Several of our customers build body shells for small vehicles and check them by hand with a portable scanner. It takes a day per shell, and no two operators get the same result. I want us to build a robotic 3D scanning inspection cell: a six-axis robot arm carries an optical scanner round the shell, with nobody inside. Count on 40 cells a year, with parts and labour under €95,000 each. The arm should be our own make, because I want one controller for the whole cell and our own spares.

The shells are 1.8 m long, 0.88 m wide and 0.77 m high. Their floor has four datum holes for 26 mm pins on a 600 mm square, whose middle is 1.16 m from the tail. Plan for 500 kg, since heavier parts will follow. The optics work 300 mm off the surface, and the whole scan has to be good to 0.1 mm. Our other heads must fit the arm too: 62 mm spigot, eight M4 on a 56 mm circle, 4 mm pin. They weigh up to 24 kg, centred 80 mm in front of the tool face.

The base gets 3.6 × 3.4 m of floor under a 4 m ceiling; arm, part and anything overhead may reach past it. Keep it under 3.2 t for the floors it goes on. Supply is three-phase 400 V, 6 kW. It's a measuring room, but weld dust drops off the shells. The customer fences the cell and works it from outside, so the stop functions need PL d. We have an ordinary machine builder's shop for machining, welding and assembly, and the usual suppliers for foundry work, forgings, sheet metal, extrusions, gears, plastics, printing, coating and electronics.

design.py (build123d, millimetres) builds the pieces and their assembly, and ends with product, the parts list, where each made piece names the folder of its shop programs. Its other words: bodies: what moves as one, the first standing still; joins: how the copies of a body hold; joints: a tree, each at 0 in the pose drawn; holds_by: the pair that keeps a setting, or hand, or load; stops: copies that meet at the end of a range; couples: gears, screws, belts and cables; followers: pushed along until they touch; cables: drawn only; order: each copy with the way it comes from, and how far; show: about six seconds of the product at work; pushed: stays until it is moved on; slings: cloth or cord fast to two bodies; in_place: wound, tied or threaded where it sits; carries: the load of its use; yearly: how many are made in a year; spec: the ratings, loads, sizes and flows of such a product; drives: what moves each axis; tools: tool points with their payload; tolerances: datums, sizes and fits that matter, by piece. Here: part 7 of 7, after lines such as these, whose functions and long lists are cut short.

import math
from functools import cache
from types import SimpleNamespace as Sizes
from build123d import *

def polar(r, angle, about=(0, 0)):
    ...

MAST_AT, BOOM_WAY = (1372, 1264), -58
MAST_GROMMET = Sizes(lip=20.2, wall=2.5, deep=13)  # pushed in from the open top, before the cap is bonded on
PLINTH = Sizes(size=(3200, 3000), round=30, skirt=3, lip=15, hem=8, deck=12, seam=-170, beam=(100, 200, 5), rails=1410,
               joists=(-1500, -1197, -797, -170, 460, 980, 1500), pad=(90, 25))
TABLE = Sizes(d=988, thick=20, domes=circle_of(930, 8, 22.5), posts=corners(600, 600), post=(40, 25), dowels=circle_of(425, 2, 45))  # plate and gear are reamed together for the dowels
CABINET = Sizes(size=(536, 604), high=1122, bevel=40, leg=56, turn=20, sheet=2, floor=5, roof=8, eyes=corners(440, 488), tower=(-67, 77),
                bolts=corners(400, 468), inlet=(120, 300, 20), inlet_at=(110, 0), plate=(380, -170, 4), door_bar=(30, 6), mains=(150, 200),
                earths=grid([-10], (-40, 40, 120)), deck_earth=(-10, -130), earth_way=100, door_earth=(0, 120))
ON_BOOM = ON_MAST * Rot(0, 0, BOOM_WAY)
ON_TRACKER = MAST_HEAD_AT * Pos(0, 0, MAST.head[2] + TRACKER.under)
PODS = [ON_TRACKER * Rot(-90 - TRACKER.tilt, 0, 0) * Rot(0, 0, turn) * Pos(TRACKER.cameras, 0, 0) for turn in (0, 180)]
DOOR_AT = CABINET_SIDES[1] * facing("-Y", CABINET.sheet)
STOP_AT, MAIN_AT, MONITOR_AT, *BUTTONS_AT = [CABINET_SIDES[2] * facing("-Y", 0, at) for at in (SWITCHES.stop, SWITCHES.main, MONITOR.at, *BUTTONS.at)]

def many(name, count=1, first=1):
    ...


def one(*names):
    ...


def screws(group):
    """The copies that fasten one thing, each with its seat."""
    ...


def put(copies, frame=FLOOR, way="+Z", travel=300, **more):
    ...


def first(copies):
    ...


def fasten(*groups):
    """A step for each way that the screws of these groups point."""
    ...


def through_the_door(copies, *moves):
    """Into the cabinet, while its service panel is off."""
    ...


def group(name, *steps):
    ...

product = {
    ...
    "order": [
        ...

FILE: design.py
        group("mast", first("Mast foot-1"), put("Mast post-1"), put("Post cap-1"), put("Mast tube-1"), put("Boom-1", ON_BOOM, "+X"), put("Riser-1"), put("Mast head-1"),
              {"put": ["Mast grommet-1"], "path": [[*[round(v, 2) for v in polar(-MAST_GROMMET.deep - 3, BOOM_WAY)], 0], [0, 0, 60]]}, put("Mast cap-1")),
        put("@mast"), *fasten("mast"),
        group("tracker", first("Tracker bar-1"), put(["Tracker housing-1", *many("Bar clamp", 2), *many("Bar collar", 2)], ON_TRACKER, "+X", 560),
              put("Light strip-1", ON_TRACKER, "+Y", 20),
              *[put(f"Camera pod-{k + 1}", at, "+X", 60) for k, at in enumerate(PODS)],
              put(many("Camera", 2, 3), PODS[0], travel=90), *fasten("tracker cameras"), put(many("Lamp board", 2), PODS[0], travel=40),
              put(many("Lamp ring", 2), PODS[0], travel=40), *fasten("lamp rings")),
        put("@tracker", travel=40), *fasten("clamp feet", "tracker"), put(list(screws("bar clamps")), ON_TRACKER, "-Y", 110),
        group("cabinet", first("Cabinet floor-1"), put(many("Earth stud", 3)), put([*many("Cabinet post", 4), "Mounting plate-1"]),
              put(many("Weld bush", 4, 5), DOOR_AT, travel=480),
              put(one("Front panel", "Side panel", "Switch panel"), travel=1200), put(many("Door bar", 2), DOOR_AT, travel=30), put("Cabinet roof-1"),
              put("Pendant holder-1", STOP_AT, travel=20),
              through_the_door(["Mains gland-1"], (0, 0, 80), (0, -100, 0)), put("Gland nut-1", way="-Z", travel=20), put(many("Eye bolt", 4), travel=30),
              *[through_the_door([f"Eye nut-{k}"], (0, 0, -80), (-x, 0, 0), (0, -y, 0)) for k, (x, y) in enumerate(CABINET.eyes, 1)]),
        put("@cabinet"), *[through_the_door([name], (0, 0, 80), (-x, 0, 0), (0, -y, 0)) for name, (x, y) in zip(screws("cabinet"), CABINET.bolts)],
        *[through_the_door(copies, (0, 0, 80)) for copies in (one("Inlet trim", "Earth trim"), many("Earth terminal", 3), many("Earth washer", 3), many("Earth nut", 3))],
        put(one("Tower stem", "Yellow lamp", "Green lamp", "Red lamp"), travel=40), through_the_door(["Tower nut-1"], (0, 0, -80)),
        put(one("Emergency stop", "Reset button", "Start button", "Mode switch", "Safety socket", "Pendant socket", "Network socket"), STOP_AT, travel=50),
        *[through_the_door(copies, (0, -150, 0)) for copies in (one("Main switch", "Fan", "Monitor"), ["Stop ring-1", *many("Button nut", 3), *many("Socket nut", 3)], ["Stop contacts-1"])],
        put("Switch knob-1", MAIN_AT, travel=30), *fasten("main switch", "fan", "monitor"), put("Fan mat-1", STOP_AT, travel=20),
        {"put": one("Teach pendant", "Pendant button"), "path": [[0, 0, 40], [300, 0, 0]]},
        put([*many("Large servo drive", 3), *many("Small servo drive", 5), *many("Contactor", 2), "Battery board-2",
             *one("Power supply", "Safety relay", "Circuit breaker", "Supply breaker", "Large drives breaker", "Small drives breaker", "Fuse module", "Earth bar",
                  "Motion controller", "Computer")], DOOR_AT, travel=480), *fasten("apparatus", "battery board 2"),
        group("door", first("Service panel-1"), *[put(f"Earth {piece}-4", DOOR_AT, "-Z", 30) for piece in ("stud", "terminal", "washer", "nut")]),
        put("@door", DOOR_AT, travel=30), *fasten("service panel"), put("Vent mat-1", DOOR_AT, travel=20),
        put("Car body-1", travel=40), *[{"put": [knob], "path": [[0, 0, 130], [math.copysign(250, x), 0, 0]]} for knob, (x, _) in zip(many("Star knob", 4), TABLE.posts)],
    ],
    "show": [{"light": True, "move": {"swivel": -22, "shoulder": -4, "elbow": 2, "roll": 35, "bend": -25, "twist": 90, "slide": -350}, "seconds": 1.2},
             {"move": {"swivel": 24, "shoulder": -2, "elbow": -2, "roll": -35, "bend": -10, "twist": -90, "slide": 300}, "seconds": 1.4},
             {"move": {"swivel": 10, "shoulder": 4, "elbow": 24, "roll": 0, "bend": 20, "twist": 0, "slide": 0}, "seconds": 0.8},
             {"move": {"swivel": 0, "shoulder": 30, "elbow": 36, "bend": 38, "twist": 120}, "seconds": 0.8},
             {"move": {"table": 180, "twist": -120}, "seconds": 1.8}],
    "spec": {"grams": 2700000, "volts": 400, "watts": 6000, "size": [None, PLINTH.size[1], None]},
}
